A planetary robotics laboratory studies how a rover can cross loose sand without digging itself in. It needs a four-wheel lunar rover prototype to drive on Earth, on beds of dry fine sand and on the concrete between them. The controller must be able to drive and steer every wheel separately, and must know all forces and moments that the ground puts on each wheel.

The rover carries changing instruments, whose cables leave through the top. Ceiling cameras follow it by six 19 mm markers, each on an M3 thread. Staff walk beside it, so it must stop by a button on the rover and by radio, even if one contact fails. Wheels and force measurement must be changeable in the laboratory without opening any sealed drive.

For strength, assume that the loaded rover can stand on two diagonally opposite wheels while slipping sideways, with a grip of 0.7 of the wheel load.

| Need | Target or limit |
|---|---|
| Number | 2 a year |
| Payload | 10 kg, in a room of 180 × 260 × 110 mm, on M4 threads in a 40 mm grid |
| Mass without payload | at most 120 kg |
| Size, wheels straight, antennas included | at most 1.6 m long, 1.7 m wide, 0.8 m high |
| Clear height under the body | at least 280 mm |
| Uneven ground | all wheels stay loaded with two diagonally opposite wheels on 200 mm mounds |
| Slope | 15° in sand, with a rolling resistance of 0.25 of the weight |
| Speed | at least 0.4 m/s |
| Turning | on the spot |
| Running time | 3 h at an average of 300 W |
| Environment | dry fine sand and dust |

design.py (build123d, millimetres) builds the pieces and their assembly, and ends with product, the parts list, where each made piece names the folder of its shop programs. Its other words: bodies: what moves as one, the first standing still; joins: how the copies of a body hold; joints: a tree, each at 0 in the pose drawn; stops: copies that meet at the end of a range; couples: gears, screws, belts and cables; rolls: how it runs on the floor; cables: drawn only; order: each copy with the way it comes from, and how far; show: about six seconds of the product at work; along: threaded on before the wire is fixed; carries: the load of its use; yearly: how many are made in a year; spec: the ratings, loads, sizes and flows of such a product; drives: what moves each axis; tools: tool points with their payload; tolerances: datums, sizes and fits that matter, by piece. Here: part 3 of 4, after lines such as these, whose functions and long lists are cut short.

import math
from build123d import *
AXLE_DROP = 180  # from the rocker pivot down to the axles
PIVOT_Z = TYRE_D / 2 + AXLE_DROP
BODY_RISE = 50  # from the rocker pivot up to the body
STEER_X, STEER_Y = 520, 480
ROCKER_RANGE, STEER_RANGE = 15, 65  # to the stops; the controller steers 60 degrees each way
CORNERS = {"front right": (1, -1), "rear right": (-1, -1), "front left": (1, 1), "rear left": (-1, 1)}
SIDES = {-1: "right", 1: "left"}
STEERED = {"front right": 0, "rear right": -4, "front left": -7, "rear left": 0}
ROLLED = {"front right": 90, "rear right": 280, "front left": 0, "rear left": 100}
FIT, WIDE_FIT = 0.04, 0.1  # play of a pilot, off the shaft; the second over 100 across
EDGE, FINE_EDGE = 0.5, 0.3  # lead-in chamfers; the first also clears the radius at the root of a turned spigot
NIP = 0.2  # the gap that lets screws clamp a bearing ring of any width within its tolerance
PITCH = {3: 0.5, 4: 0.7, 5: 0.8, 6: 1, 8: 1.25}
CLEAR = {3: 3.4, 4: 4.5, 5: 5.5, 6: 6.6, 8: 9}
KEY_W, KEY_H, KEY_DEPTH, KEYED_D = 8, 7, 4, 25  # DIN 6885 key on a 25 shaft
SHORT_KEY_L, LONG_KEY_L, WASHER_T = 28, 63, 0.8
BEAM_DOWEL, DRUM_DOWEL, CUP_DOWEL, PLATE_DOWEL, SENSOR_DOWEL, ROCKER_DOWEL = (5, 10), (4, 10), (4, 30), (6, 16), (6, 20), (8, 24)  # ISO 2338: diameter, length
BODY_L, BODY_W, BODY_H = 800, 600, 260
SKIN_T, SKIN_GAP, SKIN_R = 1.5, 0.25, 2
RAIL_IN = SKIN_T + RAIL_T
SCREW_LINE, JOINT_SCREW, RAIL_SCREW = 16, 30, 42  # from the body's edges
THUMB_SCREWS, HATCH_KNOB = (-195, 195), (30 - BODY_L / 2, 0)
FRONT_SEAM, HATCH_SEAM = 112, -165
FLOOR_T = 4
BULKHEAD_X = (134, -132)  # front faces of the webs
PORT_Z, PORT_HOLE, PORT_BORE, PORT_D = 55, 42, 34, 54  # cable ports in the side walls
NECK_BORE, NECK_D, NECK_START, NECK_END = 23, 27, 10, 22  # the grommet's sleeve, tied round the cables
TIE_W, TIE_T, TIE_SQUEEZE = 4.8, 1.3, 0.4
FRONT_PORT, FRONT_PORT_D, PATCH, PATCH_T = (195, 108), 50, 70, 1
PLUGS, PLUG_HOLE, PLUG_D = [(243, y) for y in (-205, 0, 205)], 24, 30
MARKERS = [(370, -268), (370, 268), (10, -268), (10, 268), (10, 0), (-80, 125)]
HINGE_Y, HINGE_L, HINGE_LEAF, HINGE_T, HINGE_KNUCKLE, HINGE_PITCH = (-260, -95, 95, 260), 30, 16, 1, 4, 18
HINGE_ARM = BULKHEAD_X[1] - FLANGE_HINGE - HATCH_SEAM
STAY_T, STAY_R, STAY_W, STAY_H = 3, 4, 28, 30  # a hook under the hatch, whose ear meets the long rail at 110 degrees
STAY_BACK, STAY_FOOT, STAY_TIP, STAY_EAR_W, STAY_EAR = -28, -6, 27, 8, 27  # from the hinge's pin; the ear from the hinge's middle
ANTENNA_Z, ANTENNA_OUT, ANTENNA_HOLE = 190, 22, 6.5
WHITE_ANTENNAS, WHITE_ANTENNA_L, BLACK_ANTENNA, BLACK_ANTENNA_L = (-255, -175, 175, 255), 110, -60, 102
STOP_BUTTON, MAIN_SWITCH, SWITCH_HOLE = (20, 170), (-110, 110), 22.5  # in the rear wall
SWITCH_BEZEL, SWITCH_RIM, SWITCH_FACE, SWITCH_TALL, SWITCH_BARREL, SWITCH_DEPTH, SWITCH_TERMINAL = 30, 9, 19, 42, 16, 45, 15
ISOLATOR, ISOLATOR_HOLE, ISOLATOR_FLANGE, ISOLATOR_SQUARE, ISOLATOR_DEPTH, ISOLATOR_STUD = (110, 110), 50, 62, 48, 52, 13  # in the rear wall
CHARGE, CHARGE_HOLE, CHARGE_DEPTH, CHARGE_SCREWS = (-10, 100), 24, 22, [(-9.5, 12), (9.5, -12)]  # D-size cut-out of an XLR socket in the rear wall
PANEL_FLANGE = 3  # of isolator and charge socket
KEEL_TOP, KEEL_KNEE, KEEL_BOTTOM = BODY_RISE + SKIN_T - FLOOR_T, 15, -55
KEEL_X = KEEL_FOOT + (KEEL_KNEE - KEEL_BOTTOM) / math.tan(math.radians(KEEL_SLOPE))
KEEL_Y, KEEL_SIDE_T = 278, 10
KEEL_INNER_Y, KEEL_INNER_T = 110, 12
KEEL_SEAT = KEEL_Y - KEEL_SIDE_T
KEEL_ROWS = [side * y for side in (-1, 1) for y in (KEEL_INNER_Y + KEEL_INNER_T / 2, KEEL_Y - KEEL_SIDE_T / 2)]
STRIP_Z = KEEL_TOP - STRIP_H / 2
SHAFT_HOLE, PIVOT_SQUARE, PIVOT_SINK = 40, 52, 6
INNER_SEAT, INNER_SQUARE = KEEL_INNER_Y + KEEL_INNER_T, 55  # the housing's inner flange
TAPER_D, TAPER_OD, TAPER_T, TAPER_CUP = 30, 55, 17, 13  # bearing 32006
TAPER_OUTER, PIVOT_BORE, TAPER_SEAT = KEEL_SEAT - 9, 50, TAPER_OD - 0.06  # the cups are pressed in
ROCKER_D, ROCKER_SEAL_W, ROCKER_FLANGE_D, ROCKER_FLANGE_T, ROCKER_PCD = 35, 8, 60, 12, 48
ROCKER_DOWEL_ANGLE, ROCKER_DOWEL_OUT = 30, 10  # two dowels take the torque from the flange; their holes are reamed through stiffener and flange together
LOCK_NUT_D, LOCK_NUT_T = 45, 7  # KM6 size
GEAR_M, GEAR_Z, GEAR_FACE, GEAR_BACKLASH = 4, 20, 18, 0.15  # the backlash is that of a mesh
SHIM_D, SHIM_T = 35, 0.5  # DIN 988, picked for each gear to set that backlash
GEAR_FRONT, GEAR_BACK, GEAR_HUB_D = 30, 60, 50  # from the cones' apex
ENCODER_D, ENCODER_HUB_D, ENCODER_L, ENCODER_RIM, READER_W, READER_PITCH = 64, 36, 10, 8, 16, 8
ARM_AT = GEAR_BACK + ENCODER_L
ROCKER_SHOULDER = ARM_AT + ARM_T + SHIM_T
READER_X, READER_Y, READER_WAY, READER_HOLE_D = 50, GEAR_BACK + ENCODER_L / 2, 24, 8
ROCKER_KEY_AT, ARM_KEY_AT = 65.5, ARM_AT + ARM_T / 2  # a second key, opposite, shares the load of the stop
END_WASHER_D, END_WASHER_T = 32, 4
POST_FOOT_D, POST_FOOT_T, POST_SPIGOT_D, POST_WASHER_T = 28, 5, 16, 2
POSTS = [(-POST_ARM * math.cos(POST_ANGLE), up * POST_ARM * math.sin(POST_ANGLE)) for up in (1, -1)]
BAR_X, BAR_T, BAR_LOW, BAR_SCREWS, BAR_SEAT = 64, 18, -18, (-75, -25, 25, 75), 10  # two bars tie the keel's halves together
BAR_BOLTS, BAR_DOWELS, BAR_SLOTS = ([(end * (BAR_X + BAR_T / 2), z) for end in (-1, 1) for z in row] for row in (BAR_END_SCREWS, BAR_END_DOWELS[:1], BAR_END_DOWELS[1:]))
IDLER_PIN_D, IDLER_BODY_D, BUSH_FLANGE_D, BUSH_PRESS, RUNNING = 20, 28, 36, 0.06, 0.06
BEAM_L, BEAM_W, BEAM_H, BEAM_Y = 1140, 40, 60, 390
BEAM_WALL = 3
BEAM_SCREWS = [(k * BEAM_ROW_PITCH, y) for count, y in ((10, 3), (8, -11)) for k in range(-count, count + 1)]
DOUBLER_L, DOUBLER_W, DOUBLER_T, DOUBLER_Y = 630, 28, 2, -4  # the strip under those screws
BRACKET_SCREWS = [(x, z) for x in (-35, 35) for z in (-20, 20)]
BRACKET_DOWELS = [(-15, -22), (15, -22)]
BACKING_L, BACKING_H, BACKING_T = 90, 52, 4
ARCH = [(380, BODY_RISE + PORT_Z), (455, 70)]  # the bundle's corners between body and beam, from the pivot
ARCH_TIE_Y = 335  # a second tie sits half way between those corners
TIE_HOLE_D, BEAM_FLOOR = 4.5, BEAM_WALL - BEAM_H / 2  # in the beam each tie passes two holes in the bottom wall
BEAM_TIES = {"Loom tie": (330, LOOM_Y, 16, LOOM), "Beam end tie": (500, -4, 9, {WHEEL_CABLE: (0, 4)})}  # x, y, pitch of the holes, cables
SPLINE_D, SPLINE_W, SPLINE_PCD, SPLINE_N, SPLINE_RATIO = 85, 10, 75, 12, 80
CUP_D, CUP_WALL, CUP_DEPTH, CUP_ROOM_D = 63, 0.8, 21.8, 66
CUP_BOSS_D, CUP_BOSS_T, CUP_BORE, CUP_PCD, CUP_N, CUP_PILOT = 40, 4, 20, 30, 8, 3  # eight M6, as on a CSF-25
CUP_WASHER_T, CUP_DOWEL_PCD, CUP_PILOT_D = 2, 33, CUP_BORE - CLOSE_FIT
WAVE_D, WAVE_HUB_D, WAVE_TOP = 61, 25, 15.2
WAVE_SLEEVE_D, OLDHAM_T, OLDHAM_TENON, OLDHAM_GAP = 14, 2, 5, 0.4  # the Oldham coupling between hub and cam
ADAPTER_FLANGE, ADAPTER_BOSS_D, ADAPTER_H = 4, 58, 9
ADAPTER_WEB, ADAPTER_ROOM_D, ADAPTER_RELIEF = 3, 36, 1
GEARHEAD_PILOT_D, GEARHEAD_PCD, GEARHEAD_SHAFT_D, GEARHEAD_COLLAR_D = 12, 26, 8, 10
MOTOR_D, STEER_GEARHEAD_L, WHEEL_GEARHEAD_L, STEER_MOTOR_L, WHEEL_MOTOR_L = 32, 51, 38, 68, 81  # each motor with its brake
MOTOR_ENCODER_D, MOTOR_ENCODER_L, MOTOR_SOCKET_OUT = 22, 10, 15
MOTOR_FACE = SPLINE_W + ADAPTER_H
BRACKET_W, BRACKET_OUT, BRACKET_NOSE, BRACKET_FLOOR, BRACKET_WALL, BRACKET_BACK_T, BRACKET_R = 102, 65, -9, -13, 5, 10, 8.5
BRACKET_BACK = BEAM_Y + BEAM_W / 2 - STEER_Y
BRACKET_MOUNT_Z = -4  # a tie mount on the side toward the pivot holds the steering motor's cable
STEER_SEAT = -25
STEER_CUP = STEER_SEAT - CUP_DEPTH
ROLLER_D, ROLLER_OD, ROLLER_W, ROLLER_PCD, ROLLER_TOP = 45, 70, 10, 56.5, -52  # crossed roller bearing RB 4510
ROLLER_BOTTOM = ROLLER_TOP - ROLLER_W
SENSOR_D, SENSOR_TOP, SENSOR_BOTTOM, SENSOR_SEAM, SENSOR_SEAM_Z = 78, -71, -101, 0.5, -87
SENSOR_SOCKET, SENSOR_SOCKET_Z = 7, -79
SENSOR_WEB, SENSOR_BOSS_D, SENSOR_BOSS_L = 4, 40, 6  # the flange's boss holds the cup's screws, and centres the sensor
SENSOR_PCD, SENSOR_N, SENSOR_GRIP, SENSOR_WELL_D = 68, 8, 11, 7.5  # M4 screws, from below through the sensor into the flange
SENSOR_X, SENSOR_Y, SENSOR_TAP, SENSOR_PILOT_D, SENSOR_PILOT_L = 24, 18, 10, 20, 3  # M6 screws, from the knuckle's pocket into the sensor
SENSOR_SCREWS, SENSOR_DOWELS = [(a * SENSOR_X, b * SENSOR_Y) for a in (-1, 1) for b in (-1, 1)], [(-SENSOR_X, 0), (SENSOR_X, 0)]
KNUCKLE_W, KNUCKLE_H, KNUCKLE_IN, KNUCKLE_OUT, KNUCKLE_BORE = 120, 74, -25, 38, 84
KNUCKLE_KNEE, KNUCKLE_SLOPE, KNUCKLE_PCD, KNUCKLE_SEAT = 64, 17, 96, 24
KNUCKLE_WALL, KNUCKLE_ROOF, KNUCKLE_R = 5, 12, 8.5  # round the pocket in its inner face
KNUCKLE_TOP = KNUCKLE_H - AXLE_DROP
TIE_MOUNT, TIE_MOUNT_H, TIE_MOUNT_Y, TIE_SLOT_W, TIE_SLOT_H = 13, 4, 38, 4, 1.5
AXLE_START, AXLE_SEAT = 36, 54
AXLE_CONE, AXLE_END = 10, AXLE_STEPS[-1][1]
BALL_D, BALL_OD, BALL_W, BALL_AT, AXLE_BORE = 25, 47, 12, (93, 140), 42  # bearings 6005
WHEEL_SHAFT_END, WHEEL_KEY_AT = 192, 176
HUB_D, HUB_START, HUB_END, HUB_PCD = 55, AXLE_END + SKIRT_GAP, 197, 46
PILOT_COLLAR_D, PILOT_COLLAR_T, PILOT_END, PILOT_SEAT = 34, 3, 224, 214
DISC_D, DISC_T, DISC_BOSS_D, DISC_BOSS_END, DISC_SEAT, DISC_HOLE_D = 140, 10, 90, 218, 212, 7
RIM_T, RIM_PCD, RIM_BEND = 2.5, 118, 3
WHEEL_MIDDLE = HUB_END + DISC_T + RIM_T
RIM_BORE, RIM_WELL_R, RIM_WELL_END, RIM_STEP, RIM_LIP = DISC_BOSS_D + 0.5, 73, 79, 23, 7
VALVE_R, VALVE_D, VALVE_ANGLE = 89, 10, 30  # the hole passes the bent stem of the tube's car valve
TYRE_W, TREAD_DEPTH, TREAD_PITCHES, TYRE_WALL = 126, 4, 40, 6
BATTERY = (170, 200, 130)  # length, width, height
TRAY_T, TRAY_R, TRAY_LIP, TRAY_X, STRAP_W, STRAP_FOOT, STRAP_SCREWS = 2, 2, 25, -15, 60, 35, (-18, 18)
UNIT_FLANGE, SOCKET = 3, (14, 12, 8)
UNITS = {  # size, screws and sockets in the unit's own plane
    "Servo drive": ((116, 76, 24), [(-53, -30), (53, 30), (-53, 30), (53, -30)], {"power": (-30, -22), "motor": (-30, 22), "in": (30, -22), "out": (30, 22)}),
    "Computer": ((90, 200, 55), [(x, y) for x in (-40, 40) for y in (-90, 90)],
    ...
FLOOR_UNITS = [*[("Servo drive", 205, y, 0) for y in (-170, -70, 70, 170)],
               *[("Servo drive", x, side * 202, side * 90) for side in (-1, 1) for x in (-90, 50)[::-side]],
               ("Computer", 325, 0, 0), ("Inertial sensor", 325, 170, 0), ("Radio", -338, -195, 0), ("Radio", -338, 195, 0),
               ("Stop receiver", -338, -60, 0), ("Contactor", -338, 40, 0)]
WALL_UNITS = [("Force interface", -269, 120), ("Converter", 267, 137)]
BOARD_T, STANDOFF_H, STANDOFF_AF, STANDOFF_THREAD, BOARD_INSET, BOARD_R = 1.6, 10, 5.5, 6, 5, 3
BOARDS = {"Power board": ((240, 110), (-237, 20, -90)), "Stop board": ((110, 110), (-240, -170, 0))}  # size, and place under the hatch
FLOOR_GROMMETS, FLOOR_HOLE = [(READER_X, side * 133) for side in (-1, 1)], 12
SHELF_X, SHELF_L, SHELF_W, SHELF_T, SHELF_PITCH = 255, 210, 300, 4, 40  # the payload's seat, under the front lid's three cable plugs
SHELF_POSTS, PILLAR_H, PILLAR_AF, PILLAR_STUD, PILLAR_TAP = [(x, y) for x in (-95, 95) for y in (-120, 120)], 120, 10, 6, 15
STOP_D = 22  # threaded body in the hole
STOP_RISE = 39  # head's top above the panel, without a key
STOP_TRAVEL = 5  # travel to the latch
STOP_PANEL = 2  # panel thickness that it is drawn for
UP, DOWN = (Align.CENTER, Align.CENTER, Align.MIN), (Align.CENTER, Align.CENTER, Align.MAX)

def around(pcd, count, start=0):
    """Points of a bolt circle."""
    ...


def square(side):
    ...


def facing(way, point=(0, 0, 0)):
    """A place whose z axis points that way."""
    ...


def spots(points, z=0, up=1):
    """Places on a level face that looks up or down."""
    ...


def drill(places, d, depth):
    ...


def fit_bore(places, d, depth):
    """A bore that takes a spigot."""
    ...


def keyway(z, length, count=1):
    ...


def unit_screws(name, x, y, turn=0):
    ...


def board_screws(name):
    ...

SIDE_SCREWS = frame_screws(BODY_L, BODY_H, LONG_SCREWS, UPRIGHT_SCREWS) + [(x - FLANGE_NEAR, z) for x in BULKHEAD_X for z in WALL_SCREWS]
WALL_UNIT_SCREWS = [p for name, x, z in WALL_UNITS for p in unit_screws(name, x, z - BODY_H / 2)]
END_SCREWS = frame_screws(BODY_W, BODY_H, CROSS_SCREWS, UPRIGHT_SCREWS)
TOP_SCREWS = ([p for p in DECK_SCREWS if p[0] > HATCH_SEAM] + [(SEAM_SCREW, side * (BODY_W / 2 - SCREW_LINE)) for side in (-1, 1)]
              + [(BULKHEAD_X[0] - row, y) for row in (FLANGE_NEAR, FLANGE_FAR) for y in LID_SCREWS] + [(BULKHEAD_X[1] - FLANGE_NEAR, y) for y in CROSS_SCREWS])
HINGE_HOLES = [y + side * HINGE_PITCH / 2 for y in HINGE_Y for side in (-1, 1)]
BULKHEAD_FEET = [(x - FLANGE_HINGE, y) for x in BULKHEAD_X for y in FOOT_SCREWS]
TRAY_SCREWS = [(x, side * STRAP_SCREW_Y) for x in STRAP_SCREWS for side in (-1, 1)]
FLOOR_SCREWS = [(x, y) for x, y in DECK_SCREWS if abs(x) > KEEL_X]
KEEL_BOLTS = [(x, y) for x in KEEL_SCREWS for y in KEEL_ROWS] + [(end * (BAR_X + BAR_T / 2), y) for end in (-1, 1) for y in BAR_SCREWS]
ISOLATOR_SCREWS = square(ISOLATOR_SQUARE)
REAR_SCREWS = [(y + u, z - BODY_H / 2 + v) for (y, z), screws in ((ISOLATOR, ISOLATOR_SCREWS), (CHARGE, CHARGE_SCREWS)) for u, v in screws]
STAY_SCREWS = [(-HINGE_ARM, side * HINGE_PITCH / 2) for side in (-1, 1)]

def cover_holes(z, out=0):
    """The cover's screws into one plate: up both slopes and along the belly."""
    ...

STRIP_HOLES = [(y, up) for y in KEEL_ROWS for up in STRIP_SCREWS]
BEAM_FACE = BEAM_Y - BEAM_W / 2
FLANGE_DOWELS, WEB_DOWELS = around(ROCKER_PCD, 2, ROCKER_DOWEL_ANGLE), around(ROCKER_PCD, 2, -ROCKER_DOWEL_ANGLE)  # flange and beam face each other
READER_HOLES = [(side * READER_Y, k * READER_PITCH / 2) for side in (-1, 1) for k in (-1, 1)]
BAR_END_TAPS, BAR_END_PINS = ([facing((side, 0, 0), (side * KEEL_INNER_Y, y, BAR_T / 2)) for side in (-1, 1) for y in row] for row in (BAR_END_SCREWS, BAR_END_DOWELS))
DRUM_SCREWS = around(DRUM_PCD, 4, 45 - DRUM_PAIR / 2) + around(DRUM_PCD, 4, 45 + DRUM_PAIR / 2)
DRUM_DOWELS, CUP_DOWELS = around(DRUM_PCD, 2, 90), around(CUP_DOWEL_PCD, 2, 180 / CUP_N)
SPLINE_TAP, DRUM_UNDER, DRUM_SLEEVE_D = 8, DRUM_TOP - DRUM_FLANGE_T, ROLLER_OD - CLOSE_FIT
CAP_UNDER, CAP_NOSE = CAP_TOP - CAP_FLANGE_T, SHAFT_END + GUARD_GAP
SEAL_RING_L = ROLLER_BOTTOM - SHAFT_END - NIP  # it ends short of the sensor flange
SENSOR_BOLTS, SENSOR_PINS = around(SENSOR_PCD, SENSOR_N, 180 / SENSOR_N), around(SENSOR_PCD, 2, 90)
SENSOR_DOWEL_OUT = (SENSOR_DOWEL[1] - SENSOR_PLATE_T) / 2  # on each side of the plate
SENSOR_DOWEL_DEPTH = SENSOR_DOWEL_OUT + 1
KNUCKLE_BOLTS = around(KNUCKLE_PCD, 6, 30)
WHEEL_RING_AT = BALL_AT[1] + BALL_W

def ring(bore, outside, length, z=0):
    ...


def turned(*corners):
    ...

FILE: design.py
def make_main_switch_key():
    with BuildPart() as part:
        add(turned((0, 2), (SWITCH_FACE, 2), (SWITCH_FACE, SWITCH_RIM + 1.5, 0.6), (0, SWITCH_RIM + 1.5)))
        with BuildSketch(Plane.YZ):
            with Locations((0, SWITCH_TALL / 2)):
                Rectangle(8, SWITCH_TALL - 2 * SWITCH_RIM)
            with Locations((0, SWITCH_TALL - 10)):
                RectangleRounded(24, 20, 7)
        extrude(amount=1, both=True)
    return part.part


def make_main_switch_nut():
    with BuildPart() as part:
        add(ring(STOP_D, 28.6, 5, -SKIN_T - 5))
        with PolarLocations(14.6, 12):
            Hole(1.2)
    return part.part


def make_main_switch_contacts():
    with BuildPart() as part:
        with Locations((0, 0, -SWITCH_BARREL)):
            Box(30, 34, 8)
            Cylinder(STOP_D / 2, 4, align=UP, mode=Mode.SUBTRACT)
            Box(9.8, 40, SWITCH_DEPTH - SWITCH_BARREL, align=DOWN)
        drill(spots([(0, -SWITCH_TERMINAL), (0, SWITCH_TERMINAL)], -SWITCH_DEPTH, -1), 6.6, 2)
    return part.part


def make_isolator():
    body = ISOLATOR_DEPTH - 12
    with BuildPart() as part:
        with BuildSketch():
            RectangleRounded(ISOLATOR_FLANGE, ISOLATOR_FLANGE, 7)
        extrude(amount=PANEL_FLANGE)
        Cylinder(ISOLATOR_HOLE / 2 - 0.5, body, align=DOWN)
        with Locations((-ISOLATOR_STUD, 0, -body), (ISOLATOR_STUD, 0, -body)):
            Cylinder(4, 16, align=DOWN)
        drill(spots([(0, 0)], PANEL_FLANGE), 12 + 2 * RUNNING, 20)
        drill(spots(ISOLATOR_SCREWS, PANEL_FLANGE), CLEAR[3], PANEL_FLANGE)
    return part.part


def make_isolator_knob():
    with BuildPart() as part:
        add(turned((0, -15), (12, -15), (12, PANEL_FLANGE + 0.1), (44, PANEL_FLANGE + 0.1), (44, 10, 2), (0, 10)))
        with BuildSketch(Plane.XY.offset(10)):
            SlotOverall(40, 10)
        extrude(amount=14)
    return part.part


def make_charge_socket():
    with BuildPart() as part:
        with BuildSketch():
            RectangleRounded(26, 31, 3.5)
        extrude(amount=PANEL_FLANGE)
        add(turned((0, -CHARGE_DEPTH), (CHARGE_HOLE - 0.4, -CHARGE_DEPTH, 1), (CHARGE_HOLE - 0.4, 8, 1.5), (0, 8)))  # with its cover shut
        drill(spots([(-u, v) for u, v in CHARGE_SCREWS], PANEL_FLANGE), CLEAR[3], PANEL_FLANGE)
    return part.part


def make_unit(name):
    """A cased unit on a flange, with a socket for each lead."""
    (length, width, height), screws, sockets = UNITS[name]
    with BuildPart() as part:
        Box(length - 20, width, height, align=UP)
        fillet(part.edges().filter_by(Axis.Z), 3)
        Box(length, width, UNIT_FLANGE, align=UP)
        with Locations(*spots(sockets.values(), height)):
            Box(*SOCKET, align=UP)
        drill(spots(screws, UNIT_FLANGE), 3 if name in [unit[0] for unit in WALL_UNITS] else CLEAR[3], UNIT_FLANGE)
    return part.part


BATTERY_SOCKETS = {"plus": (-60, 75), "minus": (-60, 45), "control plus": (-60, -55), "control minus": (-60, -80), "charge": (-60, -30)}


def make_battery():
    with BuildPart() as part:
        Box(*BATTERY, align=UP)
        fillet(part.edges(), 4)
        with Locations(*spots(BATTERY_SOCKETS.values(), BATTERY[2])):
            Box(*SOCKET, align=UP)
    return part.part

def make_circular_spline():
    with BuildPart() as part:
        add(turned((CUP_D + 0.4, 0), (SPLINE_D, 0, EDGE), (SPLINE_D, SPLINE_W, EDGE), (CUP_D + 0.4, SPLINE_W)))
        with PolarLocations(SPLINE_PCD / 2, SPLINE_N):
            Hole(CLEAR[4] / 2)
    return part.part


def make_flexspline():
    low, inside = -CUP_DEPTH, CUP_D - 2 * CUP_WALL
    with BuildPart() as part:
        add(turned((CUP_BORE, low, EDGE), (CUP_BOSS_D, low), (CUP_BOSS_D + 1, low + 0.4), (CUP_D, low + 0.4, 2.5), (CUP_D, SPLINE_W), (inside, SPLINE_W),
                   (inside, low + 0.4 + CUP_WALL, 2), (CUP_BOSS_D, low + 0.4 + CUP_WALL), (CUP_BOSS_D, low + CUP_BOSS_T), (CUP_BORE, low + CUP_BOSS_T)))
        with PolarLocations(CUP_PCD / 2, CUP_N):
            Hole(CLEAR[6] / 2)
        drill(spots(CUP_DOWELS, low + CUP_BOSS_T), CUP_DOWEL[0], CUP_BOSS_T)
    return part.part


def make_wave_generator():
    """Cam, cross disc and keyed hub: the cam floats on the hub, and centres itself in the cup."""
    top, bore = SPLINE_W - 0.3, WAVE_SLEEVE_D + 2 * OLDHAM_GAP
    collar = top + OLDHAM_T + 2 * OLDHAM_GAP
    with BuildPart() as part:
        add(turned((bore, 0), (WAVE_D, 0, EDGE), (WAVE_D, top, EDGE), (WAVE_D - 5, top), (WAVE_D - 5, top - 2), (WAVE_D - 13, top - 2), (WAVE_D - 13, top), (bore, top)))
        add(ring(bore, WAVE_HUB_D, OLDHAM_T, top + OLDHAM_GAP))
        add(turned((GEARHEAD_SHAFT_D, 0), (WAVE_SLEEVE_D, 0), (WAVE_SLEEVE_D, collar), (WAVE_HUB_D, collar), (WAVE_HUB_D, WAVE_TOP, EDGE), (GEARHEAD_SHAFT_D, WAVE_TOP)))
        for z, angle in ((top, 0), (collar - OLDHAM_GAP, 90)):
            with Locations((0, 0, z)), PolarLocations((bore + WAVE_HUB_D) / 4, 2, angle):
                Box(OLDHAM_TENON - 1, OLDHAM_TENON, OLDHAM_GAP, align=UP)
        with Locations((GEARHEAD_SHAFT_D / 2, 0)):
            Box(2, 2, WAVE_TOP, align=UP, mode=Mode.SUBTRACT)
    return part.part


def gearmotor(gearhead, tail):
    """Gearhead, motor, brake and encoder in one case; z = 0 is the gearhead's face."""
    end, bore = gearhead + tail, GEARHEAD_SHAFT_D + RUNNING
    with BuildPart() as part:
        add(turned((0, 14), (GEARHEAD_COLLAR_D + 2, 14), (GEARHEAD_COLLAR_D + 2, 9.9), (bore, 9.9), (bore, -2), (GEARHEAD_PILOT_D - FIT, -2), (GEARHEAD_PILOT_D - FIT, 0),
                   (MOTOR_D, 0, 0.3), (MOTOR_D, gearhead - EDGE), (MOTOR_D - 1, gearhead), (MOTOR_D, gearhead + EDGE), (MOTOR_D, end, 1), (MOTOR_ENCODER_D, end),
                   (MOTOR_ENCODER_D, end + MOTOR_ENCODER_L, 1), (0, end + MOTOR_ENCODER_L)))
        with Locations((0, 0, end + MOTOR_ENCODER_L / 2)):
            Box(12, MOTOR_SOCKET_OUT, MOTOR_ENCODER_L - 2, align=(Align.CENTER, Align.MIN, Align.CENTER))
        drill(spots(around(GEARHEAD_PCD, 4, 45), 0, -1), 3, 7)
    return part.part


def make_steering_gearmotor():
    return gearmotor(STEER_GEARHEAD_L, STEER_MOTOR_L)


def make_wheel_gearmotor():
    return gearmotor(WHEEL_GEARHEAD_L, WHEEL_MOTOR_L)


def make_gearmotor_shaft():
    end, shoulder = 0.2 - MOTOR_FACE, WAVE_TOP - MOTOR_FACE
    with BuildPart() as part:
        add(turned((0, end), (GEARHEAD_SHAFT_D, end, 0.3), (GEARHEAD_SHAFT_D, shoulder), (GEARHEAD_COLLAR_D, shoulder), (GEARHEAD_COLLAR_D, -2.1), (GEARHEAD_SHAFT_D, -2.1),
                   (GEARHEAD_SHAFT_D, 10), (GEARHEAD_COLLAR_D + 1, 10), (GEARHEAD_COLLAR_D + 1, 13.9), (0, 13.9)))
        with Locations((GEARHEAD_SHAFT_D / 2, 0, (end + shoulder) / 2)):
            Box(1.8, 2, 12)
        drill(spots([(0, 0)], end, -1), 3, 9)
    return part.part


CUP_DOWEL_TOP = STEER_CUP + CUP_BOSS_T - NIP


def make_force_sensor():
    with BuildPart() as part:
        add(turned((0, SENSOR_BOTTOM), (SENSOR_D, SENSOR_BOTTOM, EDGE), (SENSOR_D, SENSOR_TOP, EDGE), (0, SENSOR_TOP)))
        add(ring(SENSOR_D - 2 * SENSOR_SEAM, SENSOR_D, SENSOR_SEAM, SENSOR_SEAM_Z - SENSOR_SEAM / 2), mode=Mode.SUBTRACT)
        with Locations(facing((1, 0, 0), (0, 0, SENSOR_SOCKET_Z))):
            Cylinder(SENSOR_SOCKET / 2, SENSOR_D / 2 + SENSOR_SOCKET, align=UP)
        fit_bore(spots([(0, 0)], SENSOR_TOP), SENSOR_BOSS_D, SENSOR_BOSS_L + EDGE)
        drill(spots(SENSOR_PINS, SENSOR_TOP), DRUM_DOWEL[0], DRUM_DOWEL[1] / 2 + 1)
        drill(spots(SENSOR_BOLTS, SENSOR_TOP), CLEAR[4], SENSOR_GRIP)
        drill(spots(SENSOR_BOLTS, SENSOR_BOTTOM, -1), SENSOR_WELL_D, SENSOR_TOP - SENSOR_BOTTOM - SENSOR_GRIP)
        fit_bore(spots([(0, 0)], SENSOR_BOTTOM, -1), SENSOR_PILOT_D, SENSOR_PILOT_L + EDGE)
        drill(spots(SENSOR_SCREWS, SENSOR_BOTTOM, -1), 6, SENSOR_TAP)
        drill(spots(SENSOR_DOWELS, SENSOR_BOTTOM, -1), SENSOR_DOWEL[0], SENSOR_DOWEL_DEPTH)
    return part.part


def make_roller_outer_ring():
    gap, mid = ROLLER_PCD + 0.5, ROLLER_W / 2
    return turned((gap, 0), (ROLLER_OD, 0, EDGE), (ROLLER_OD, ROLLER_W, EDGE), (gap, ROLLER_W), (gap, mid + 2.5), (gap + 5, mid), (gap, mid - 2.5))


def make_roller_inner_ring():
    gap, mid = ROLLER_PCD - 0.5, ROLLER_W / 2
    return turned((ROLLER_D, 0, EDGE), (gap, 0), (gap, mid - 2.95), (gap + 5.9, mid), (gap, mid + 2.95), (gap, ROLLER_W), (ROLLER_D, ROLLER_W, EDGE))


def make_ball_inner_ring():
    return turned((BALL_D, 0, EDGE), (32, 0), (32, BALL_W), (BALL_D, BALL_W, EDGE))


def make_ball_outer_ring():
    return turned((32.1, 0.3), (40, 0.3), (40, 0), (BALL_OD, 0, 0.3), (BALL_OD, BALL_W, 0.3), (40, BALL_W), (40, BALL_W - 0.3), (32.1, BALL_W - 0.3))


def make_taper_cup():
    return turned((44.1, 0), (TAPER_OD, 0, EDGE), (TAPER_OD, TAPER_CUP), (51.6, TAPER_CUP))


def make_taper_cone():
    return turned((TAPER_D, 0), (36, 0), (36, 1.5), (44.8, 1.5), (52, 14), (41, 15), (41, TAPER_T), (TAPER_D, TAPER_T, 1))


def make_shaft_seal(d, outside, width):
    """As fitted, rim and lips squeezed to their seats; the main lip faces z = width, the dust lip z = 0."""
    h = outside - d
    return turned((d + 0.1 * h, 0), (outside, 0, 0.3), (outside, width), (d + 0.75 * h, width), (d + 0.75 * h, 0.3 * width), (d + 0.35 * h, 0.3 * width),
                  (d + 0.35 * h, 0.9 * width), (d + 0.15 * h, 0.9 * width), (d, 0.7 * width), (d + 0.18 * h, 0.25 * width), (d, 0.05 * width))


def make_lock_nut():
    with BuildPart() as part:
        add(turned((TAPER_D, 0), (LOCK_NUT_D, 0, EDGE), (LOCK_NUT_D, LOCK_NUT_T, 2.5), (TAPER_D, LOCK_NUT_T)))
        with PolarLocations(LOCK_NUT_D / 2, 4):
            Box(4, 5, LOCK_NUT_T, align=UP, mode=Mode.SUBTRACT)
    return part.part


def make_encoder_ring():
    with BuildPart() as part:
        add(ring(KEYED_D, ENCODER_HUB_D, ENCODER_L))
        add(ring(KEYED_D, ENCODER_D, ENCODER_RIM, (ENCODER_L - ENCODER_RIM) / 2))
        keyway(0, ENCODER_L)
    return part.part


def make_encoder_reader():
    with BuildPart() as part:
        Box(READER_W - 2, READER_W, BAR_X - ENCODER_D / 2 - 0.8, align=DOWN)
        drill(spots([(0, k * READER_PITCH / 2) for k in (-1, 1)]), 3, 9)
    return part.part


def make_tie_mount():
    with BuildPart() as part:
        Box(TIE_MOUNT, TIE_MOUNT, TIE_MOUNT_H, align=UP)
        chamfer(part.edges().group_by(Axis.Z)[-1], TIE_MOUNT_H / 2)
        with Locations((0, 0, TIE_MOUNT_H / 2)):
            Box(TIE_MOUNT, TIE_SLOT_W, TIE_SLOT_H, mode=Mode.SUBTRACT)
    return part.part


def make_valve():
    with BuildPart() as part:
        add(turned((0, -RIM_T - 3), (VALVE_D + 3, -RIM_T - 3), (VALVE_D + 3, -RIM_T), (VALVE_D, -RIM_T), (VALVE_D, 0), (VALVE_D + 2, 0), (VALVE_D + 2, 10, 1), (0, 10)))
        with Locations(Location((0, 0, 6), (0, -60, 0))):
            Cylinder(3.5, 26, align=UP)
    return part.part


# ---- Where each copy sits, what it moves with, and the order in which it goes in
places, order, joins, joints, couples, drives, stops, cables = {}, [], [], [], [], [], [], []
bodies = {"body": []}
BACKWARD = (0, 0, -1)


def point(frame, *xyz):
    return [round(v, 3) for v in (frame * Pos(*xyz)).position]


def direction(frame, *xyz):
    return [round(v, 6) + 0 for v in (frame * Pos(*xyz)).position - frame.position]


def put(steps, pieces, body, where, way=(0, 0, 1), travel=50):
    """Fits a piece, or the parts of one unit as {piece: body}, at each place; it comes from its own side "way"."""
    made, by_way = [], {}
    for place in [where] if isinstance(where, Location) else where:
        for piece, on in ({pieces: body} if isinstance(pieces, str) else pieces).items():
            places.setdefault(piece, []).append(place)
            made.append(f"{piece}-{len(places[piece])}")
            bodies.setdefault(on, []).append(made[-1])
            by_way.setdefault(tuple(direction(place, *way)), []).append(made[-1])
    for side, names in by_way.items():
        steps.append({"put": names, "from": side, "travel": travel} if steps else {"put": names})
    return made[0] if len(made) == 1 else made


def group(steps, name, own, frame, way, travel):
    """Builds a group aside, and fits it."""
    steps += [{"group": name, "steps": own}, {"put": ["@" + name], "from": direction(frame, *way), "travel": travel}]


def on(frame, points, z=0, up=1):
    return [frame * spot for spot in spots(points, z, up)]


def frame_at(origin, x_dir, z_dir):
    return Location(Plane(origin=origin, x_dir=x_dir, z_dir=z_dir))


def hinge(name, parent, frame, way=(0, 0, 1), **more):
    joints.append({"name": name, "type": "hinge", "on": parent, "moves": name, "at": point(frame, 0, 0, 0), "axis": direction(frame, *way), **more})


PIVOT, BODY = Pos(0, 0, PIVOT_Z), Pos(0, 0, PIVOT_Z + BODY_RISE)
DECK, LID = BODY * Pos(0, 0, SKIN_T), BODY * Pos(0, 0, BODY_H)
FLIP = Rot(0, 180, 0)


def screw_face(points, length, width, seats, short="Button screw M3x5", long="Button screw M3x8"):
    """The screws of one face of the body; the longer ones reach the corner joints."""
    at_joint = lambda p: abs(p[0]) >= length / 2 - RAIL_SCREW and abs(p[1]) >= width / 2 - JOINT_SCREW
    put(order, long, "body", seats([p for p in points if at_joint(p)]), travel=15)
    put(order, short, "body", seats([p for p in points if not at_joint(p)]), travel=15)


def frame_corner(a, b, c):
    """A corner of the body, or the middle of an edge (a 0 among the signs), with its x and y pointing inward."""
    inward = [Vector(*(-sign * (k == i) for k in range(3))) for i, sign in enumerate((a, b, c)) if sign]
    z_dir = inward.pop() if len(inward) == 3 else Vector(a == 0, b == 0, c == 0)
    x_dir = inward[0] if inward[0].cross(inward[1]).dot(z_dir) > 0 else inward[1]
    return BODY * frame_at((a * BODY_L / 2, b * BODY_W / 2, (c + 1) * BODY_H / 2), x_dir, z_dir)


def press(steps, dowel, host, body, where, way=(0, 0, 1)):
    """Dowels, pressed into the copy that keeps them."""
    joins.extend([copy, host, "press"] for copy in put(steps, dowel, body, where, way, 35))


def tie_on(steps, piece, body, where):
    """A cable tie, closed where it sits."""
    copy = put(steps, piece, body, where)
    steps[-1] = {"put": [copy], "in_place": "tied"}
    return copy


BOTH = (-1, 1)
IDLER, idler_steps = PIVOT * frame_at((0, 0, 0), (0, 1, 0), (1, 0, 0)), []
BARS = [IDLER * Pos(0, 0, BAR_X), IDLER * FLIP * Pos(0, 0, BAR_X)]
idler_bush = put(idler_steps, "Idler bush", "idler", IDLER)
put(idler_steps, "Gear shim", "idler", IDLER * Pos(0, 0, GEAR_BACK), BACKWARD)
idler_gear = put(idler_steps, "Mitre gear", "idler", IDLER * Rot(0, 0, 180 / GEAR_Z), BACKWARD)
joins.append([idler_bush, idler_gear, "press"])
put(order, "Idler pin", "body", IDLER)
group(order, "idler", idler_steps, IDLER, (0, 0, 1), 60)
for bar in BARS:
    press(order, "Plate dowel", put(order, "Idler bar", "body", bar), "body", [bar * pin * Pos(0, 0, -PLATE_DOWEL[1] / 2) for pin in BAR_END_PINS])
    put(order, "Cap screw M8x20", "body", bar * Pos(0, 0, BAR_T))


def beam_frame(side):
    return PIVOT * Pos(0, side * BEAM_Y) * Rot(0, 0, 90 - 90 * side)


def fit_rocker(side):
    """Beam, shaft, bearings and gear of one side, with that side's two keel plates."""
    rocker, beam, steps, pivot = f"{SIDES[side]} rocker", beam_frame(side), [], []
    axis = PIVOT * frame_at((0, 0, 0), (-1, 0, 0), (0, side, 0))
    along = lambda z: axis * Pos(0, 0, z)
    put(steps, "Beam", rocker, beam)
    stiffener = put(steps, "Beam stiffener", rocker, beam, (1, 0, 0), BEAM_L)
    put(steps, "Beam doubler", rocker, beam * Pos(0, DOUBLER_Y, BEAM_H / 2), travel=15)
    put(steps, "Countersunk screw M3x10", rocker, on(beam, BEAM_SCREWS, BEAM_H / 2 + DOUBLER_T), travel=15)
    press(steps, "Rocker dowel", stiffener, rocker, on(axis, FLANGE_DOWELS, BEAM_FACE - ROCKER_DOWEL_OUT), BACKWARD)
    put(steps, "Rocker shaft", rocker, axis, BACKWARD)
    put(steps, "Cap screw M6x25", rocker, on(axis, around(ROCKER_PCD, 6), BEAM_FACE - ROCKER_FLANGE_T, -1), travel=30)
    housing = put(pivot, "Pivot housing", "body", axis)
    outer, inner = along(TAPER_OUTER - TAPER_T), along(KEEL_INNER_Y + TAPER_T) * FLIP
    for cup in put(pivot, "Taper bearing cup", "body", [outer, inner]):
        joins.append([cup, housing, "press"])
    put(pivot, "Taper bearing cone", rocker, outer)
    joins.append([put(pivot, "Rocker seal", "body", along(KEEL_SEAT + 2) * FLIP, BACKWARD), housing, "press"])
    put(pivot, "Keel side plate", "body", PIVOT * frame_at((0, side * KEEL_SEAT, 0), (-side, 0, 0), (0, side, 0)))
    put(pivot, "Cap screw M6x16", "body", on(axis, square(PIVOT_SQUARE), KEEL_Y - PIVOT_SINK), travel=25)
    plate = PIVOT * frame_at((0, side * (KEEL_INNER_Y + KEEL_INNER_T / 2), 0), (1, 0, 0), (0, -1, 0)) * Pos(0, 0, -KEEL_INNER_T / 2)
    put(pivot, "Keel inner plate", "body", plate, (0, 0, side))
    put(pivot, "Cap screw M6x25", "body", on(axis, square(INNER_SQUARE), KEEL_INNER_Y, -1), travel=30)
    group(steps, f"{SIDES[side]} pivot", pivot, axis, BACKWARD, KEEL_Y)
    put(steps, "Taper bearing cone", rocker, inner, travel=KEEL_INNER_Y)
    put(steps, "Lock nut", rocker, along(KEEL_INNER_Y - LOCK_NUT_T), BACKWARD, KEEL_INNER_Y)
    feet = [PIVOT * facing((0, -side, 0), (x, side * KEEL_INNER_Y, z)) for x, z in POSTS]
    posts = put(steps, "Stop post", "body", feet)
    put(steps, "Post washer", "body", [foot * FLIP * Pos(0, 0, KEEL_INNER_T) for foot in feet], travel=15)
    put(steps, "Cap screw M8x20", "body", [foot * FLIP * Pos(0, 0, KEEL_INNER_T + POST_WASHER_T) for foot in feet], travel=30)
    put(steps, "Gear shim", rocker, along(ROCKER_SHOULDER - SHIM_T), BACKWARD, 80)
    put(steps, "Rocker key", rocker, along(ROCKER_KEY_AT), (1, 0, 0), 15)
    put(steps, "Arm key", rocker, along(ARM_KEY_AT) * Rot(0, 0, 180), (1, 0, 0), 15)
    arm = put(steps, "Stop arm", rocker, along(ARM_AT), BACKWARD, 80)
    put(steps, "Encoder ring", rocker, along(GEAR_BACK), BACKWARD, 80)
    gear = put(steps, "Mitre gear", rocker, axis, BACKWARD)
    put(steps, "End washer", rocker, along(GEAR_FRONT - END_WASHER_T), BACKWARD)
    put(steps, "Cap screw M8x20", rocker, along(GEAR_FRONT - END_WASHER_T) * FLIP)
    group(order, rocker, steps, axis, (0, 0, 1), KEEL_INNER_Y)
    put(order, "Cap screw M8x25", "body", [PIVOT * facing((0, side, 0), (x, side * INNER_SEAT, z)) for x, z in BAR_BOLTS], travel=30)
    hinge(rocker, "body", PIVOT, (0, 1, 0), range=[-ROCKER_RANGE, ROCKER_RANGE], holds_by="load")  # the ground sets it
    if side < 0:
        stops.extend({"joint": rocker, "at": end, "between": [arm, post]} for end, post in zip((ROCKER_RANGE, -ROCKER_RANGE), posts))
    return gear


side_gears = {side: fit_rocker(side) for side in SIDES}
put(order, "Encoder reader", "body", [BARS[0] * Pos(side * READER_Y, 0) for side in BOTH], (0, -1, 0), 80)
put(order, "Cap screw M3x25", "body", on(BARS[0], READER_HOLES, BAR_T), travel=30)
hinge("idler", "body", IDLER)
couples += [{"follows": "idler", "drive": "right rocker", "ratio": 1, "between": [idler_gear, side_gears[-1]]},
            {"follows": "left rocker", "drive": "idler", "ratio": -1, "between": [side_gears[1], idler_gear]}]
put(order, "Floor", "body", DECK * Pos(0, 0, -FLOOR_T))
put(order, "Countersunk screw M5x16", "body", on(DECK, KEEL_BOLTS), travel=25)
KEEL_SEALS = {"Middle keel seal": (2 * KEEL_INNER_Y, [0]), "Outer keel seal": (KEEL_SEAT - INNER_SEAT, [side * (KEEL_SEAT + INNER_SEAT) / 2 for side in BOTH])}  # length, places
for end in BOTH:
    strip, steps = PIVOT * frame_at((end * KEEL_X, 0, STRIP_Z), (0, end, 0), (end, 0, 0)), []
    strip_copy = put(steps, "Keel strip", "body", strip)
    for seal_name, (_, middles) in KEEL_SEALS.items():
        for y in middles:
            knee = PIVOT * frame_at((end * KEEL_X, y, KEEL_KNEE), (end, 0, 0), (0, -end, 0))
            joins.append([put(steps, seal_name, "body", knee, (-1, 0, 0), 20), strip_copy, "glue"])
    group(order, "front strip" if end > 0 else "rear strip", steps, strip, (0, 0, 1), 20)
    put(order, "Button screw M4x8", "body", on(strip, STRIP_HOLES, SKIN_T), travel=15)
KEEL = PIVOT * frame_at((0, 0, 0), (1, 0, 0), (0, -1, 0))
put(order, "Keel cover", "body", KEEL, (0, -1, 0), 80)
put(order, "Button screw M4x8", "body", [KEEL * hole for z in KEEL_ROWS for hole in cover_holes(z, SKIN_T)], travel=15)

for rail_name, edges in (("Long rail", [(0, b, -1) for b in BOTH]), ("Cross rail", [(a, 0, -1) for a in BOTH])):
    for edge in edges:
        place = frame_corner(*edge)
        put(order, rail_name, "body", place, direction(place.inverse(), 0, 0, 1))
put(order, "Corner joint", "body", [frame_corner(a, b, -1) for a in BOTH for b in BOTH])
screw_face(FLOOR_SCREWS, BODY_L, BODY_W, lambda points: on(DECK, points, -FLOOR_T, -1), "Button screw M3x8", "Button screw M3x10")
put(order, "Upright rail", "body", [frame_corner(a, b, 0) for a in BOTH for b in BOTH], (-1, -1, 0))
put(order, "Bulkhead", "body", [BODY * frame_at((x, 0, BODY_H / 2), (0, -1, 0), (-1, 0, 0)) for x in BULKHEAD_X], (0, 1, 0), BODY_H)
put(order, "Button screw M3x8", "body", on(DECK, BULKHEAD_FEET, -FLOOR_T, -1), travel=15)
for grommet_name in put(order, "Floor grommet", "body", on(DECK, FLOOR_GROMMETS), travel=15):
    joins.append([grommet_name, "Floor-1", "snap"])

TRAY = DECK * Pos(TRAY_X, 0)
put(order, "Battery tray", "body", TRAY, travel=BODY_H)
put(order, "Battery", "body", TRAY * Pos(0, 0, TRAY_T), travel=BODY_H)
joins.append([put(order, "Battery pad", "body", TRAY * Pos(0, 0, TRAY_T + BATTERY[2]), travel=BODY_H), "Battery-1", "glue"])
put(order, "Battery strap", "body", TRAY * Pos(0, 0, TRAY_T), travel=BODY_H)
put(order, "Button screw M4x8", "body", on(TRAY, TRAY_SCREWS, 2 * TRAY_T), travel=15)
for unit_name, x, y, turn in FLOOR_UNITS:
    put(order, unit_name, "body", DECK * Pos(x, y) * Rot(0, 0, turn), travel=BODY_H)
put(order, "Button screw M3x6", "body", on(DECK, [p for unit in FLOOR_UNITS for p in unit_screws(*unit)], UNIT_FLANGE), travel=15)
for board_name, (_, (x, y, turn)) in BOARDS.items():
    seat = DECK * Pos(x, y) * Rot(0, 0, turn)
    put(order, "Standoff", "body", on(seat, board_screws(board_name)), travel=15)
    put(order, board_name, "body", seat * Pos(0, 0, STANDOFF_H), travel=BODY_H)
    put(order, "Button screw M3x6", "body", on(seat, board_screws(board_name), STANDOFF_H + BOARD_T), travel=15)
SHELF = DECK * Pos(SHELF_X, 0, PILLAR_H)
put(order, "Shelf pillar", "body", on(SHELF, SHELF_POSTS, -PILLAR_H), travel=BODY_H)
put(order, "Payload shelf", "body", SHELF, travel=BODY_H)
put(order, "Countersunk screw M5x16", "body", on(SHELF, SHELF_POSTS, SHELF_T), travel=25)

put(order, "Corner joint", "body", [frame_corner(a, b, 1) for a in BOTH for b in BOTH], BACKWARD)
put(order, "Long rail", "body", [frame_corner(0, b, 1) for b in BOTH], (-1, -1, 0))
put(order, "Cross rail", "body", [frame_corner(a, 0, 1) for a in BOTH], (-1, -1, 0))
for side in SIDES:
    wall, steps = BODY * Pos(0, side * (BODY_W - SKIN_T) / 2, BODY_H / 2), []
    outside = lambda points: [wall * facing((0, side, 0), (x, side * SKIN_T / 2, z)) for x, z in points]
    side_panel = put(steps, "Side panel", "body", wall * Rot(90, 0, 0) * Pos(0, 0, -SKIN_T / 2))
    for unit_name, x, z in WALL_UNITS:
        unit_steps, seat = [], wall * frame_at((x, -side * (SKIN_T / 2 + STANDOFF_H), z - BODY_H / 2), (1, 0, 0), (0, -side, 0))
        put(unit_steps, unit_name, "body", seat)
        put(unit_steps, "Standoff", "body", on(seat, UNITS[unit_name][1], 0, -1), travel=15)
        group(steps, f"{SIDES[side]} {unit_name.lower()}", unit_steps, seat, (0, 0, 1), 20)
    put(steps, "Button screw M3x6", "body", outside(WALL_UNIT_SCREWS), travel=15)
    port, = outside([(0, PORT_Z - BODY_H / 2)])
    sleeve = put(steps, "Port grommet", "body", port, travel=30)
    tie = tie_on(steps, "Cable tie", "body", port * Pos(0, 0, TIE_W - NECK_END))  # it is drawn tight only once the cables are in
    joins += [[sleeve, side_panel, "snap"], [tie, sleeve, "clamp"]]
    group(order, f"{SIDES[side]} wall", steps, BODY, (0, side, 0), 50)
    screw_face(SIDE_SCREWS, BODY_L, BODY_H, outside)
FRONT = BODY * frame_at((BODY_L / 2 - SKIN_T, 0, BODY_H / 2), (0, 1, 0), (1, 0, 0))
REAR = BODY * frame_at((-BODY_L / 2, 0, BODY_H / 2), (0, 1, 0), (1, 0, 0))
put(order, "Rear panel", "body", REAR, BACKWARD)
put(order, "Front panel", "body", FRONT)
screw_face(END_SCREWS, BODY_W, BODY_H, lambda points: on(FRONT, points, SKIN_T) + on(REAR, points, 0, -1))
rear_outside = lambda y, z: REAR * Pos(y, z - BODY_H / 2) * FLIP
for piece, at in (("White antenna", WHITE_ANTENNAS), ("Black antenna", [BLACK_ANTENNA])):
    put(order, piece, "body", [rear_outside(y, ANTENNA_Z) for y in at], travel=15)
put(order, "Antenna nut", "body", on(REAR, [(y, ANTENNA_Z - BODY_H / 2) for y in (*WHITE_ANTENNAS, BLACK_ANTENNA)], SKIN_T))
put(order, {"Stop button body": "body", "Stop button head": "stop button"}, None, rear_outside(*STOP_BUTTON), travel=20)
put(order, "Stop button nut", "body", rear_outside(*STOP_BUTTON) * Pos(0, 0, STOP_PANEL - SKIN_T), BACKWARD)
put(order, "Stop button contacts", "body", rear_outside(*STOP_BUTTON), BACKWARD)
hinge("stop button", "body", rear_outside(*STOP_BUTTON) * Pos(0, 0, STOP_RISE), BACKWARD, type="slide", range=[0, STOP_TRAVEL])
switch_parts = put(order, {"Main switch": "body", "Main switch key": "main switch"}, None, rear_outside(*MAIN_SWITCH))
put(order, "Main switch nut", "body", rear_outside(*MAIN_SWITCH), BACKWARD)
put(order, "Main switch contacts", "body", rear_outside(*MAIN_SWITCH), BACKWARD)
hinge("main switch", "body", rear_outside(*MAIN_SWITCH), BACKWARD, range=[0, 90], holds_by=switch_parts)
isolator_parts = put(order, {"Isolator": "body", "Isolator knob": "isolator"}, None, rear_outside(*ISOLATOR), travel=70)
hinge("isolator", "body", rear_outside(*ISOLATOR), BACKWARD, range=[0, 90], holds_by=isolator_parts)
put(order, "Charge socket", "body", rear_outside(*CHARGE))
put(order, "Button screw M3x10", "body", on(REAR, REAR_SCREWS, -PANEL_FLANGE, -1), travel=15)
put(order, "Nut M3", "body", on(REAR, REAR_SCREWS, SKIN_T), travel=70)
joins.append([put(order, "Port patch", "body", FRONT * Pos(FRONT_PORT[0], FRONT_PORT[1] - BODY_H / 2, SKIN_T)), "Front panel-1", "glue"])


def fit_cup(steps, seat, output, screw):
    """The flexspline on its shaft; seat is the reducer's place, turned with the output."""
    top = CUP_BOSS_T - CUP_DEPTH
    cup = put(steps, "Flexspline", output, seat, travel=60)
    put(steps, "Cup washer", output, seat * Pos(0, 0, top), travel=60)
    put(steps, screw, output, on(seat, around(CUP_PCD, CUP_N), top + CUP_WASHER_T), travel=70)
    return cup


def fit_motor(steps, kind, seat, housing, output, cup, turn=0, **rating):
    """Circular spline, then the gearmotor with its adapter and wave generator."""
    # Before the spline goes in, a dial gauge on the cup's boss sweeps its seat: 0.03 of run-out at most, of which the pilots' play takes 0.02
    # The reducer is packed with grease; the liquid gasket on the faces of spline and adapter is not drawn
    rotor, motor, face = f"{output} rotor", [], seat * Pos(0, 0, MOTOR_FACE) * Rot(0, 0, turn)
    put(steps, "Circular spline", housing, seat, travel=60)
    put(motor, "Motor adapter", housing, seat * Pos(0, 0, SPLINE_W))
    by = put(motor, {f"{kind} gearmotor": housing, f"{kind} gearmotor shaft": rotor}, None, face, travel=30)
    put(motor, "Countersunk screw M3x8", housing, on(seat, around(GEARHEAD_PCD, 4, 45), MOTOR_FACE - ADAPTER_WEB, -1), travel=25)
    wave = put(motor, "Wave generator", rotor, seat * Rot(0, 0, turn), BACKWARD, 25)
    put(motor, "Washer", rotor, seat * FLIP, travel=10)
    put(motor, "Button screw M3x8", rotor, seat * FLIP * Pos(0, 0, WASHER_T), travel=15)
    group(steps, f"{output} motor", motor, seat, (0, 0, 1), 70)
    put(steps, "Cap screw M4x20", housing, on(seat, around(SPLINE_PCD, SPLINE_N), SPLINE_W + ADAPTER_FLANGE), travel=60)
    hinge(rotor, housing, seat, direction(seat.inverse(), *next(j["axis"] for j in joints if j["name"] == output)))
    couples.append({"follows": rotor, "drive": output, "ratio": -SPLINE_RATIO, "between": [wave, cup], "unit": True})
    drives.append({"joint": output, "by": by, **rating})
    return face

def fit_corner(name):
    """Wheel drive, knuckle, sensor, steering unit and wheel of one corner."""
    end, side = CORNERS[name]
    rocker, steering, wheel = f"{SIDES[side]} rocker", f"{name} steering", f"{name} wheel"
    bracket = PIVOT * Pos(end * STEER_X, side * STEER_Y) * Rot(0, 0, 90 - 90 * side)
    kingpin = bracket * Rot(0, 0, STEERED[name])
    axle = kingpin * frame_at((0, 0, -AXLE_DROP), (-1, 0, 0), (0, 1, 0))
    hub = axle * Rot(0, 0, ROLLED[name])
    lock = [way * STEER_RANGE - STEERED[name] for way in BOTH]
    hinge(steering, rocker, kingpin, range=lock)
    hinge(wheel, steering, axle, (0, 0, side))
    drive, leg, steps, holder, pinned, rim = [], [], [], [], [], []
    balls = {"Ball bearing outer ring": steering, "Ball bearing inner ring": wheel}
    housing = put(drive, "Axle housing", steering, axle)
    inner = put(drive, balls, None, axle * Pos(0, 0, BALL_AT[0]), BACKWARD, 80)
    put(drive, "Wheel shaft", wheel, hub, BACKWARD, 170)
    put(drive, "Bearing spacer", wheel, axle * Pos(0, 0, BALL_AT[0] + BALL_W), travel=100)
    outer = put(drive, balls, None, axle * Pos(0, 0, BALL_AT[1]), travel=60)
    seal = put(drive, "Wheel seal", steering, axle * Pos(0, 0, AXLE_END) * FLIP, BACKWARD)
    joins.extend([copy, housing, "press"] for copy in (inner[0], outer[0], seal))
    put(drive, "Wheel seal ring", wheel, axle * Pos(0, 0, WHEEL_RING_AT))
    put(drive, "Wheel key", wheel, hub * Pos(0, 0, WHEEL_KEY_AT), (1, 0, 0), 15)
    put(drive, "Hub", wheel, hub)
    put(drive, "Hub pilot", wheel, hub)
    put(drive, "Cap screw M8x40", wheel, hub * Pos(0, 0, PILOT_SEAT), travel=60)
    cup = fit_cup(drive, hub * Pos(0, 0, AXLE_SEAT) * FLIP, wheel, "Cap screw M6x14")
    wheel_motor = fit_motor(drive, "Wheel", axle * Pos(0, 0, AXLE_SEAT) * FLIP, steering, wheel, cup, rated=30, peak=60, speed=144, brake=True)

    knuckle = put(leg, "Knuckle", steering, axle)
    # The wheel's cable runs along the axle over the mount nearer the beam's end; the sensor's runs down over the other
    mounts = {piece: kingpin * frame_at((way * KNUCKLE_W / 2, 0, TIE_MOUNT_Y - AXLE_DROP), slot, (way, 0, 0))
              for piece, way, slot in (("Wheel cable tie", end * side, (0, 0, 1)), ("Sensor cable tie", -end * side, (0, 1, 0)))}
    mount_copies = put(leg, "Tie mount", steering, mounts.values(), travel=15)
    joins.extend([mount, knuckle, "glue"] for mount in mount_copies)
    group(leg, f"{name} drive", drive, axle, (0, 0, 1), 150)
    put(leg, "Cap screw M5x25", steering, on(axle, KNUCKLE_BOLTS, KNUCKLE_SEAT, -1), travel=70)

    cap = put(steps, "Drum cap", rocker, bracket)
    joins.append([put(steps, "Steering seal", rocker, bracket * Pos(0, 0, CAP_NOSE), BACKWARD), cap, "press"])
    put(steps, {"Roller bearing outer ring": rocker, "Roller bearing inner ring": steering}, None, bracket * Pos(0, 0, ROLLER_BOTTOM))
    shaft = put(steps, "Steering shaft", steering, kingpin)
    put(steps, "Seal ring", steering, kingpin * Pos(0, 0, ROLLER_BOTTOM - SEAL_RING_L), BACKWARD)
    press(steps, "Cup dowel", shaft, steering, on(kingpin, CUP_DOWELS, CUP_DOWEL_TOP - CUP_DOWEL[1]))
    sleeve = put(steps, "Steering drum", rocker, bracket)
    stops.extend({"joint": steering, "at": at, "between": [shaft, sleeve]} for at in lock)
    put(steps, "Sensor flange", steering, kingpin, BACKWARD)
    cup = fit_cup(steps, kingpin * Pos(0, 0, STEER_SEAT), steering, "Cap screw M6x35")
    back = bracket * frame_at((0, BRACKET_BACK, 0), (1, 0, 0), (0, -1, 0))
    block = put(holder, "Steering bracket", rocker, bracket)
    press(holder, "Drum dowel", block, rocker, on(bracket, DRUM_DOWELS, DRUM_UNDER), BACKWARD)
    press(holder, "Dowel", block, rocker, on(back, BRACKET_DOWELS, BEAM_WALL - BEAM_DOWEL[1]))
    mounts["Steering cable tie"] = bracket * frame_at((-end * side * BRACKET_W / 2, 0, BRACKET_MOUNT_Z), (0, 1, 0), (-end * side, 0, 0))
    mount_copies.append(put(holder, "Tie mount", rocker, mounts["Steering cable tie"], travel=15))
    joins.append([mount_copies[-1], block, "glue"])
    group(steps, f"{name} bracket", holder, bracket, (0, 0, 1), 50)
    put(steps, "Cap screw M4x30", rocker, on(bracket, DRUM_SCREWS, BRACKET_FLOOR), travel=70)
    steering_motor = fit_motor(steps, "Steering", bracket * Pos(0, 0, STEER_SEAT), rocker, steering, cup, 90 * end * side, rated=50, peak=120, speed=30, brake=True)
    sensor = put(pinned, "Force sensor", steering, kingpin * Rot(0, 0, 90 + 90 * end * side))
    press(pinned, "Drum dowel", sensor, steering, on(kingpin, SENSOR_PINS, SENSOR_TOP - DRUM_DOWEL[1] / 2))
    press(pinned, "Sensor dowel", sensor, steering, on(kingpin, SENSOR_DOWELS, KNUCKLE_TOP - SENSOR_DOWEL_OUT), BACKWARD)
    group(steps, f"{name} sensor", pinned, kingpin, BACKWARD, 50)
    put(steps, "Cap screw M4x16", steering, on(kingpin, SENSOR_BOLTS, SENSOR_TOP - SENSOR_GRIP, -1))
    put(steps, "Sensor plate", steering, kingpin, BACKWARD)
    group(steps, f"{name} leg", leg, kingpin, BACKWARD, 30)
    put(steps, "Cap screw M6x25", steering, on(kingpin, SENSOR_SCREWS, KNUCKLE_TOP - KNUCKLE_ROOF, -1))
    steps[-1] = {"put": steps[-1]["put"], "path": [direction(kingpin, 0, 0, -30), direction(kingpin, 0, -60, 0)]}  # into the pocket from its open side, then up
    group(order, f"{name} corner", steps, bracket, (0, 1, 0), 30)
    put(order, "Backing plate", rocker, back * Pos(0, 0, BEAM_WALL), (end * side, 0, 0), 110)
    put(order, "Cap screw M6x16", rocker, on(back, BRACKET_SCREWS, BEAM_WALL + BACKING_T), travel=60)
    eye = PIVOT * Pos(end * STEER_X, side * BEAM_Y, BEAM_H / 2)
    put(order, "Nut M6", rocker, eye * Pos(0, 0, -BEAM_WALL) * Rot(180, 0, 0), (end, 0, 0), 60)
    put(order, "Eye bolt", rocker, eye, travel=15)
    for piece, (x, y, _, _) in BEAM_TIES.items():
        seat = PIVOT * frame_at((end * x, side * (BEAM_Y + y), BEAM_FLOOR), (0, side, 0), (0, 0, 1))
        joins.append([tie_on(order, piece, rocker, seat), f"Beam-{list(SIDES).index(side) + 1}", "linked"])
    for (piece, seat), mount, body in zip(mounts.items(), mount_copies, (steering, steering, rocker)):
        joins.append([tie_on(order, piece, body, seat), mount, "linked"])

    middle = hub * Pos(0, 0, WHEEL_MIDDLE)
    half = put(rim, "Rim half", wheel, middle)
    joins.append([put(rim, "Valve", wheel, middle * Rot(0, 0, VALVE_ANGLE) * Pos(VALVE_R, 0, RIM_STEP + RIM_T), travel=15), half, "snap"])
    joins.append([put(rim, "Tyre", wheel, middle, BACKWARD, TYRE_W), half, "press"])
    put(rim, "Inner rim half", wheel, middle * Rot(180, 0, 0), travel=TYRE_W)
    put(rim, "Wheel adapter", wheel, hub, BACKWARD, TYRE_W)
    put(rim, "Wheel bolt", wheel, on(middle, around(RIM_PCD, 6), RIM_T), travel=70)
    group(order, f"{name} rim", rim, axle, (0, 0, 1), 100)
    put(order, "Cap screw M5x25", wheel, on(hub, around(HUB_PCD, 6, 30), DISC_SEAT), travel=70)  # a wheel comes off by these, its rim still bolted
    return bracket, kingpin, steering_motor, wheel_motor


corner_frames = {name: fit_corner(name) for name in CORNERS}
for side in SIDES:
    crown, haunch = (Vector(0, side * y, z) for y, z in ARCH)
    tie_on(order, "Bundle tie", "body", BODY * Pos(0, side * ARCH_TIE_Y, PORT_Z))
    tie_on(order, "Bundle tie", "body", PIVOT * frame_at((crown + haunch) / 2, (1, 0, 0), Vector(side, 0, 0).cross(haunch - crown)))

for lid_name, rear, front in (("Front lid", FRONT_SEAM, BODY_L), ("Middle lid", HATCH_SEAM, FRONT_SEAM)):
    steps, own = [], lambda points: [p for p in points if rear < p[0] < front]
    lid_copy = put(steps, lid_name, "body", LID * Pos(0, 0, -SKIN_T))
    put(steps, "Marker", "body", on(LID, own(MARKERS)))
    put(steps, "Button screw M3x8", "body", on(LID, own(MARKERS), -SKIN_T, -1), travel=15)
    joins.extend([plug, lid_copy, "snap"] for plug in put(steps, "Lid plug", "body", on(LID, own(PLUGS)), travel=15))
    group(order, lid_name.lower(), steps, LID, (0, 0, 1), 20)
screw_face(TOP_SCREWS, BODY_L, BODY_W, lambda points: on(LID, points))
hatch_steps, hatch_holes = [], [(HATCH_SEAM - HINGE_ARM, y) for y in HINGE_HOLES[:-len(STAY_SCREWS)]]
STAY = LID * Pos(HATCH_SEAM, HINGE_Y[-1], -SKIN_T)
put(hatch_steps, "Hatch", "hatch", LID * Pos(0, 0, -SKIN_T))
put(hatch_steps, {"Hinge fixed leaf": "body", "Hinge moving leaf": "hatch"}, None, [LID * Pos(HATCH_SEAM, y) for y in HINGE_Y])
put(hatch_steps, "Button screw M3x8", "hatch", on(LID, hatch_holes, HINGE_T), travel=15)
put(hatch_steps, "Thumb screw", "hatch", on(LID, [HATCH_KNOB]), travel=15)  # fast in the hatch, to lift it by
put(hatch_steps, "Nut M3", "hatch", on(LID, [*hatch_holes, HATCH_KNOB], -SKIN_T, -1), travel=15)
put(hatch_steps, "Button screw M3x10", "hatch", on(STAY, STAY_SCREWS, SKIN_T + HINGE_T), travel=15)
stay = put(hatch_steps, "Hatch stay", "hatch", STAY, BACKWARD, 15)
put(hatch_steps, "Nut M3", "hatch", on(STAY, STAY_SCREWS, -STAY_T, -1), travel=15)
order += [{"group": "hatch", "steps": hatch_steps},  # held up on its hinges' edge, it hooks its stay under the rail and is laid down
          {"put": ["@hatch"], "turn": {"at": point(LID, HATCH_SEAM + HINGE_LEAF, 0, 0), "axis": [0, 1, 0], "angle": 75}, "path": [[0, -10, 0], [0, 0, 50]]}]
put(order, "Button screw M3x6", "body", on(LID, [(HATCH_SEAM + HINGE_ARM, y) for y in HINGE_HOLES], HINGE_T), travel=15)
THUMB_TURNS = 16 * 360
for k, y in enumerate(THUMB_SCREWS, 1):
    thumb = LID * Pos(SCREW_LINE - BODY_L / 2, y)
    put(order, "Thumb screw", f"thumb screw {k}", thumb, travel=15)
    hinge(f"thumb screw {k}", "body", thumb, type="screw", pitch=PITCH[3], range=[0, THUMB_TURNS], comes_out=True)
stay_ear = (STAY_TIP - STAY_EAR_W, STAY_H + SKIN_T + HINGE_KNUCKLE / 2)  # ahead of the hinge's pin, and under it
HATCH_OPEN = round(math.degrees(math.atan2(*stay_ear) + math.acos((RAIL_IN + HINGE_KNUCKLE / 2) / math.hypot(*stay_ear))), 1)
hinge("hatch", "body", LID * Pos(HATCH_SEAM, 0, HINGE_KNUCKLE / 2), (0, 1, 0), range=[0, HATCH_OPEN], holds_by="hand",
      after={f"thumb screw {k}": THUMB_TURNS for k in (1, 2)})
stops.append({"joint": "hatch", "at": HATCH_OPEN, "between": [stay, f"Long rail-{len(places['Long rail'])}"]})
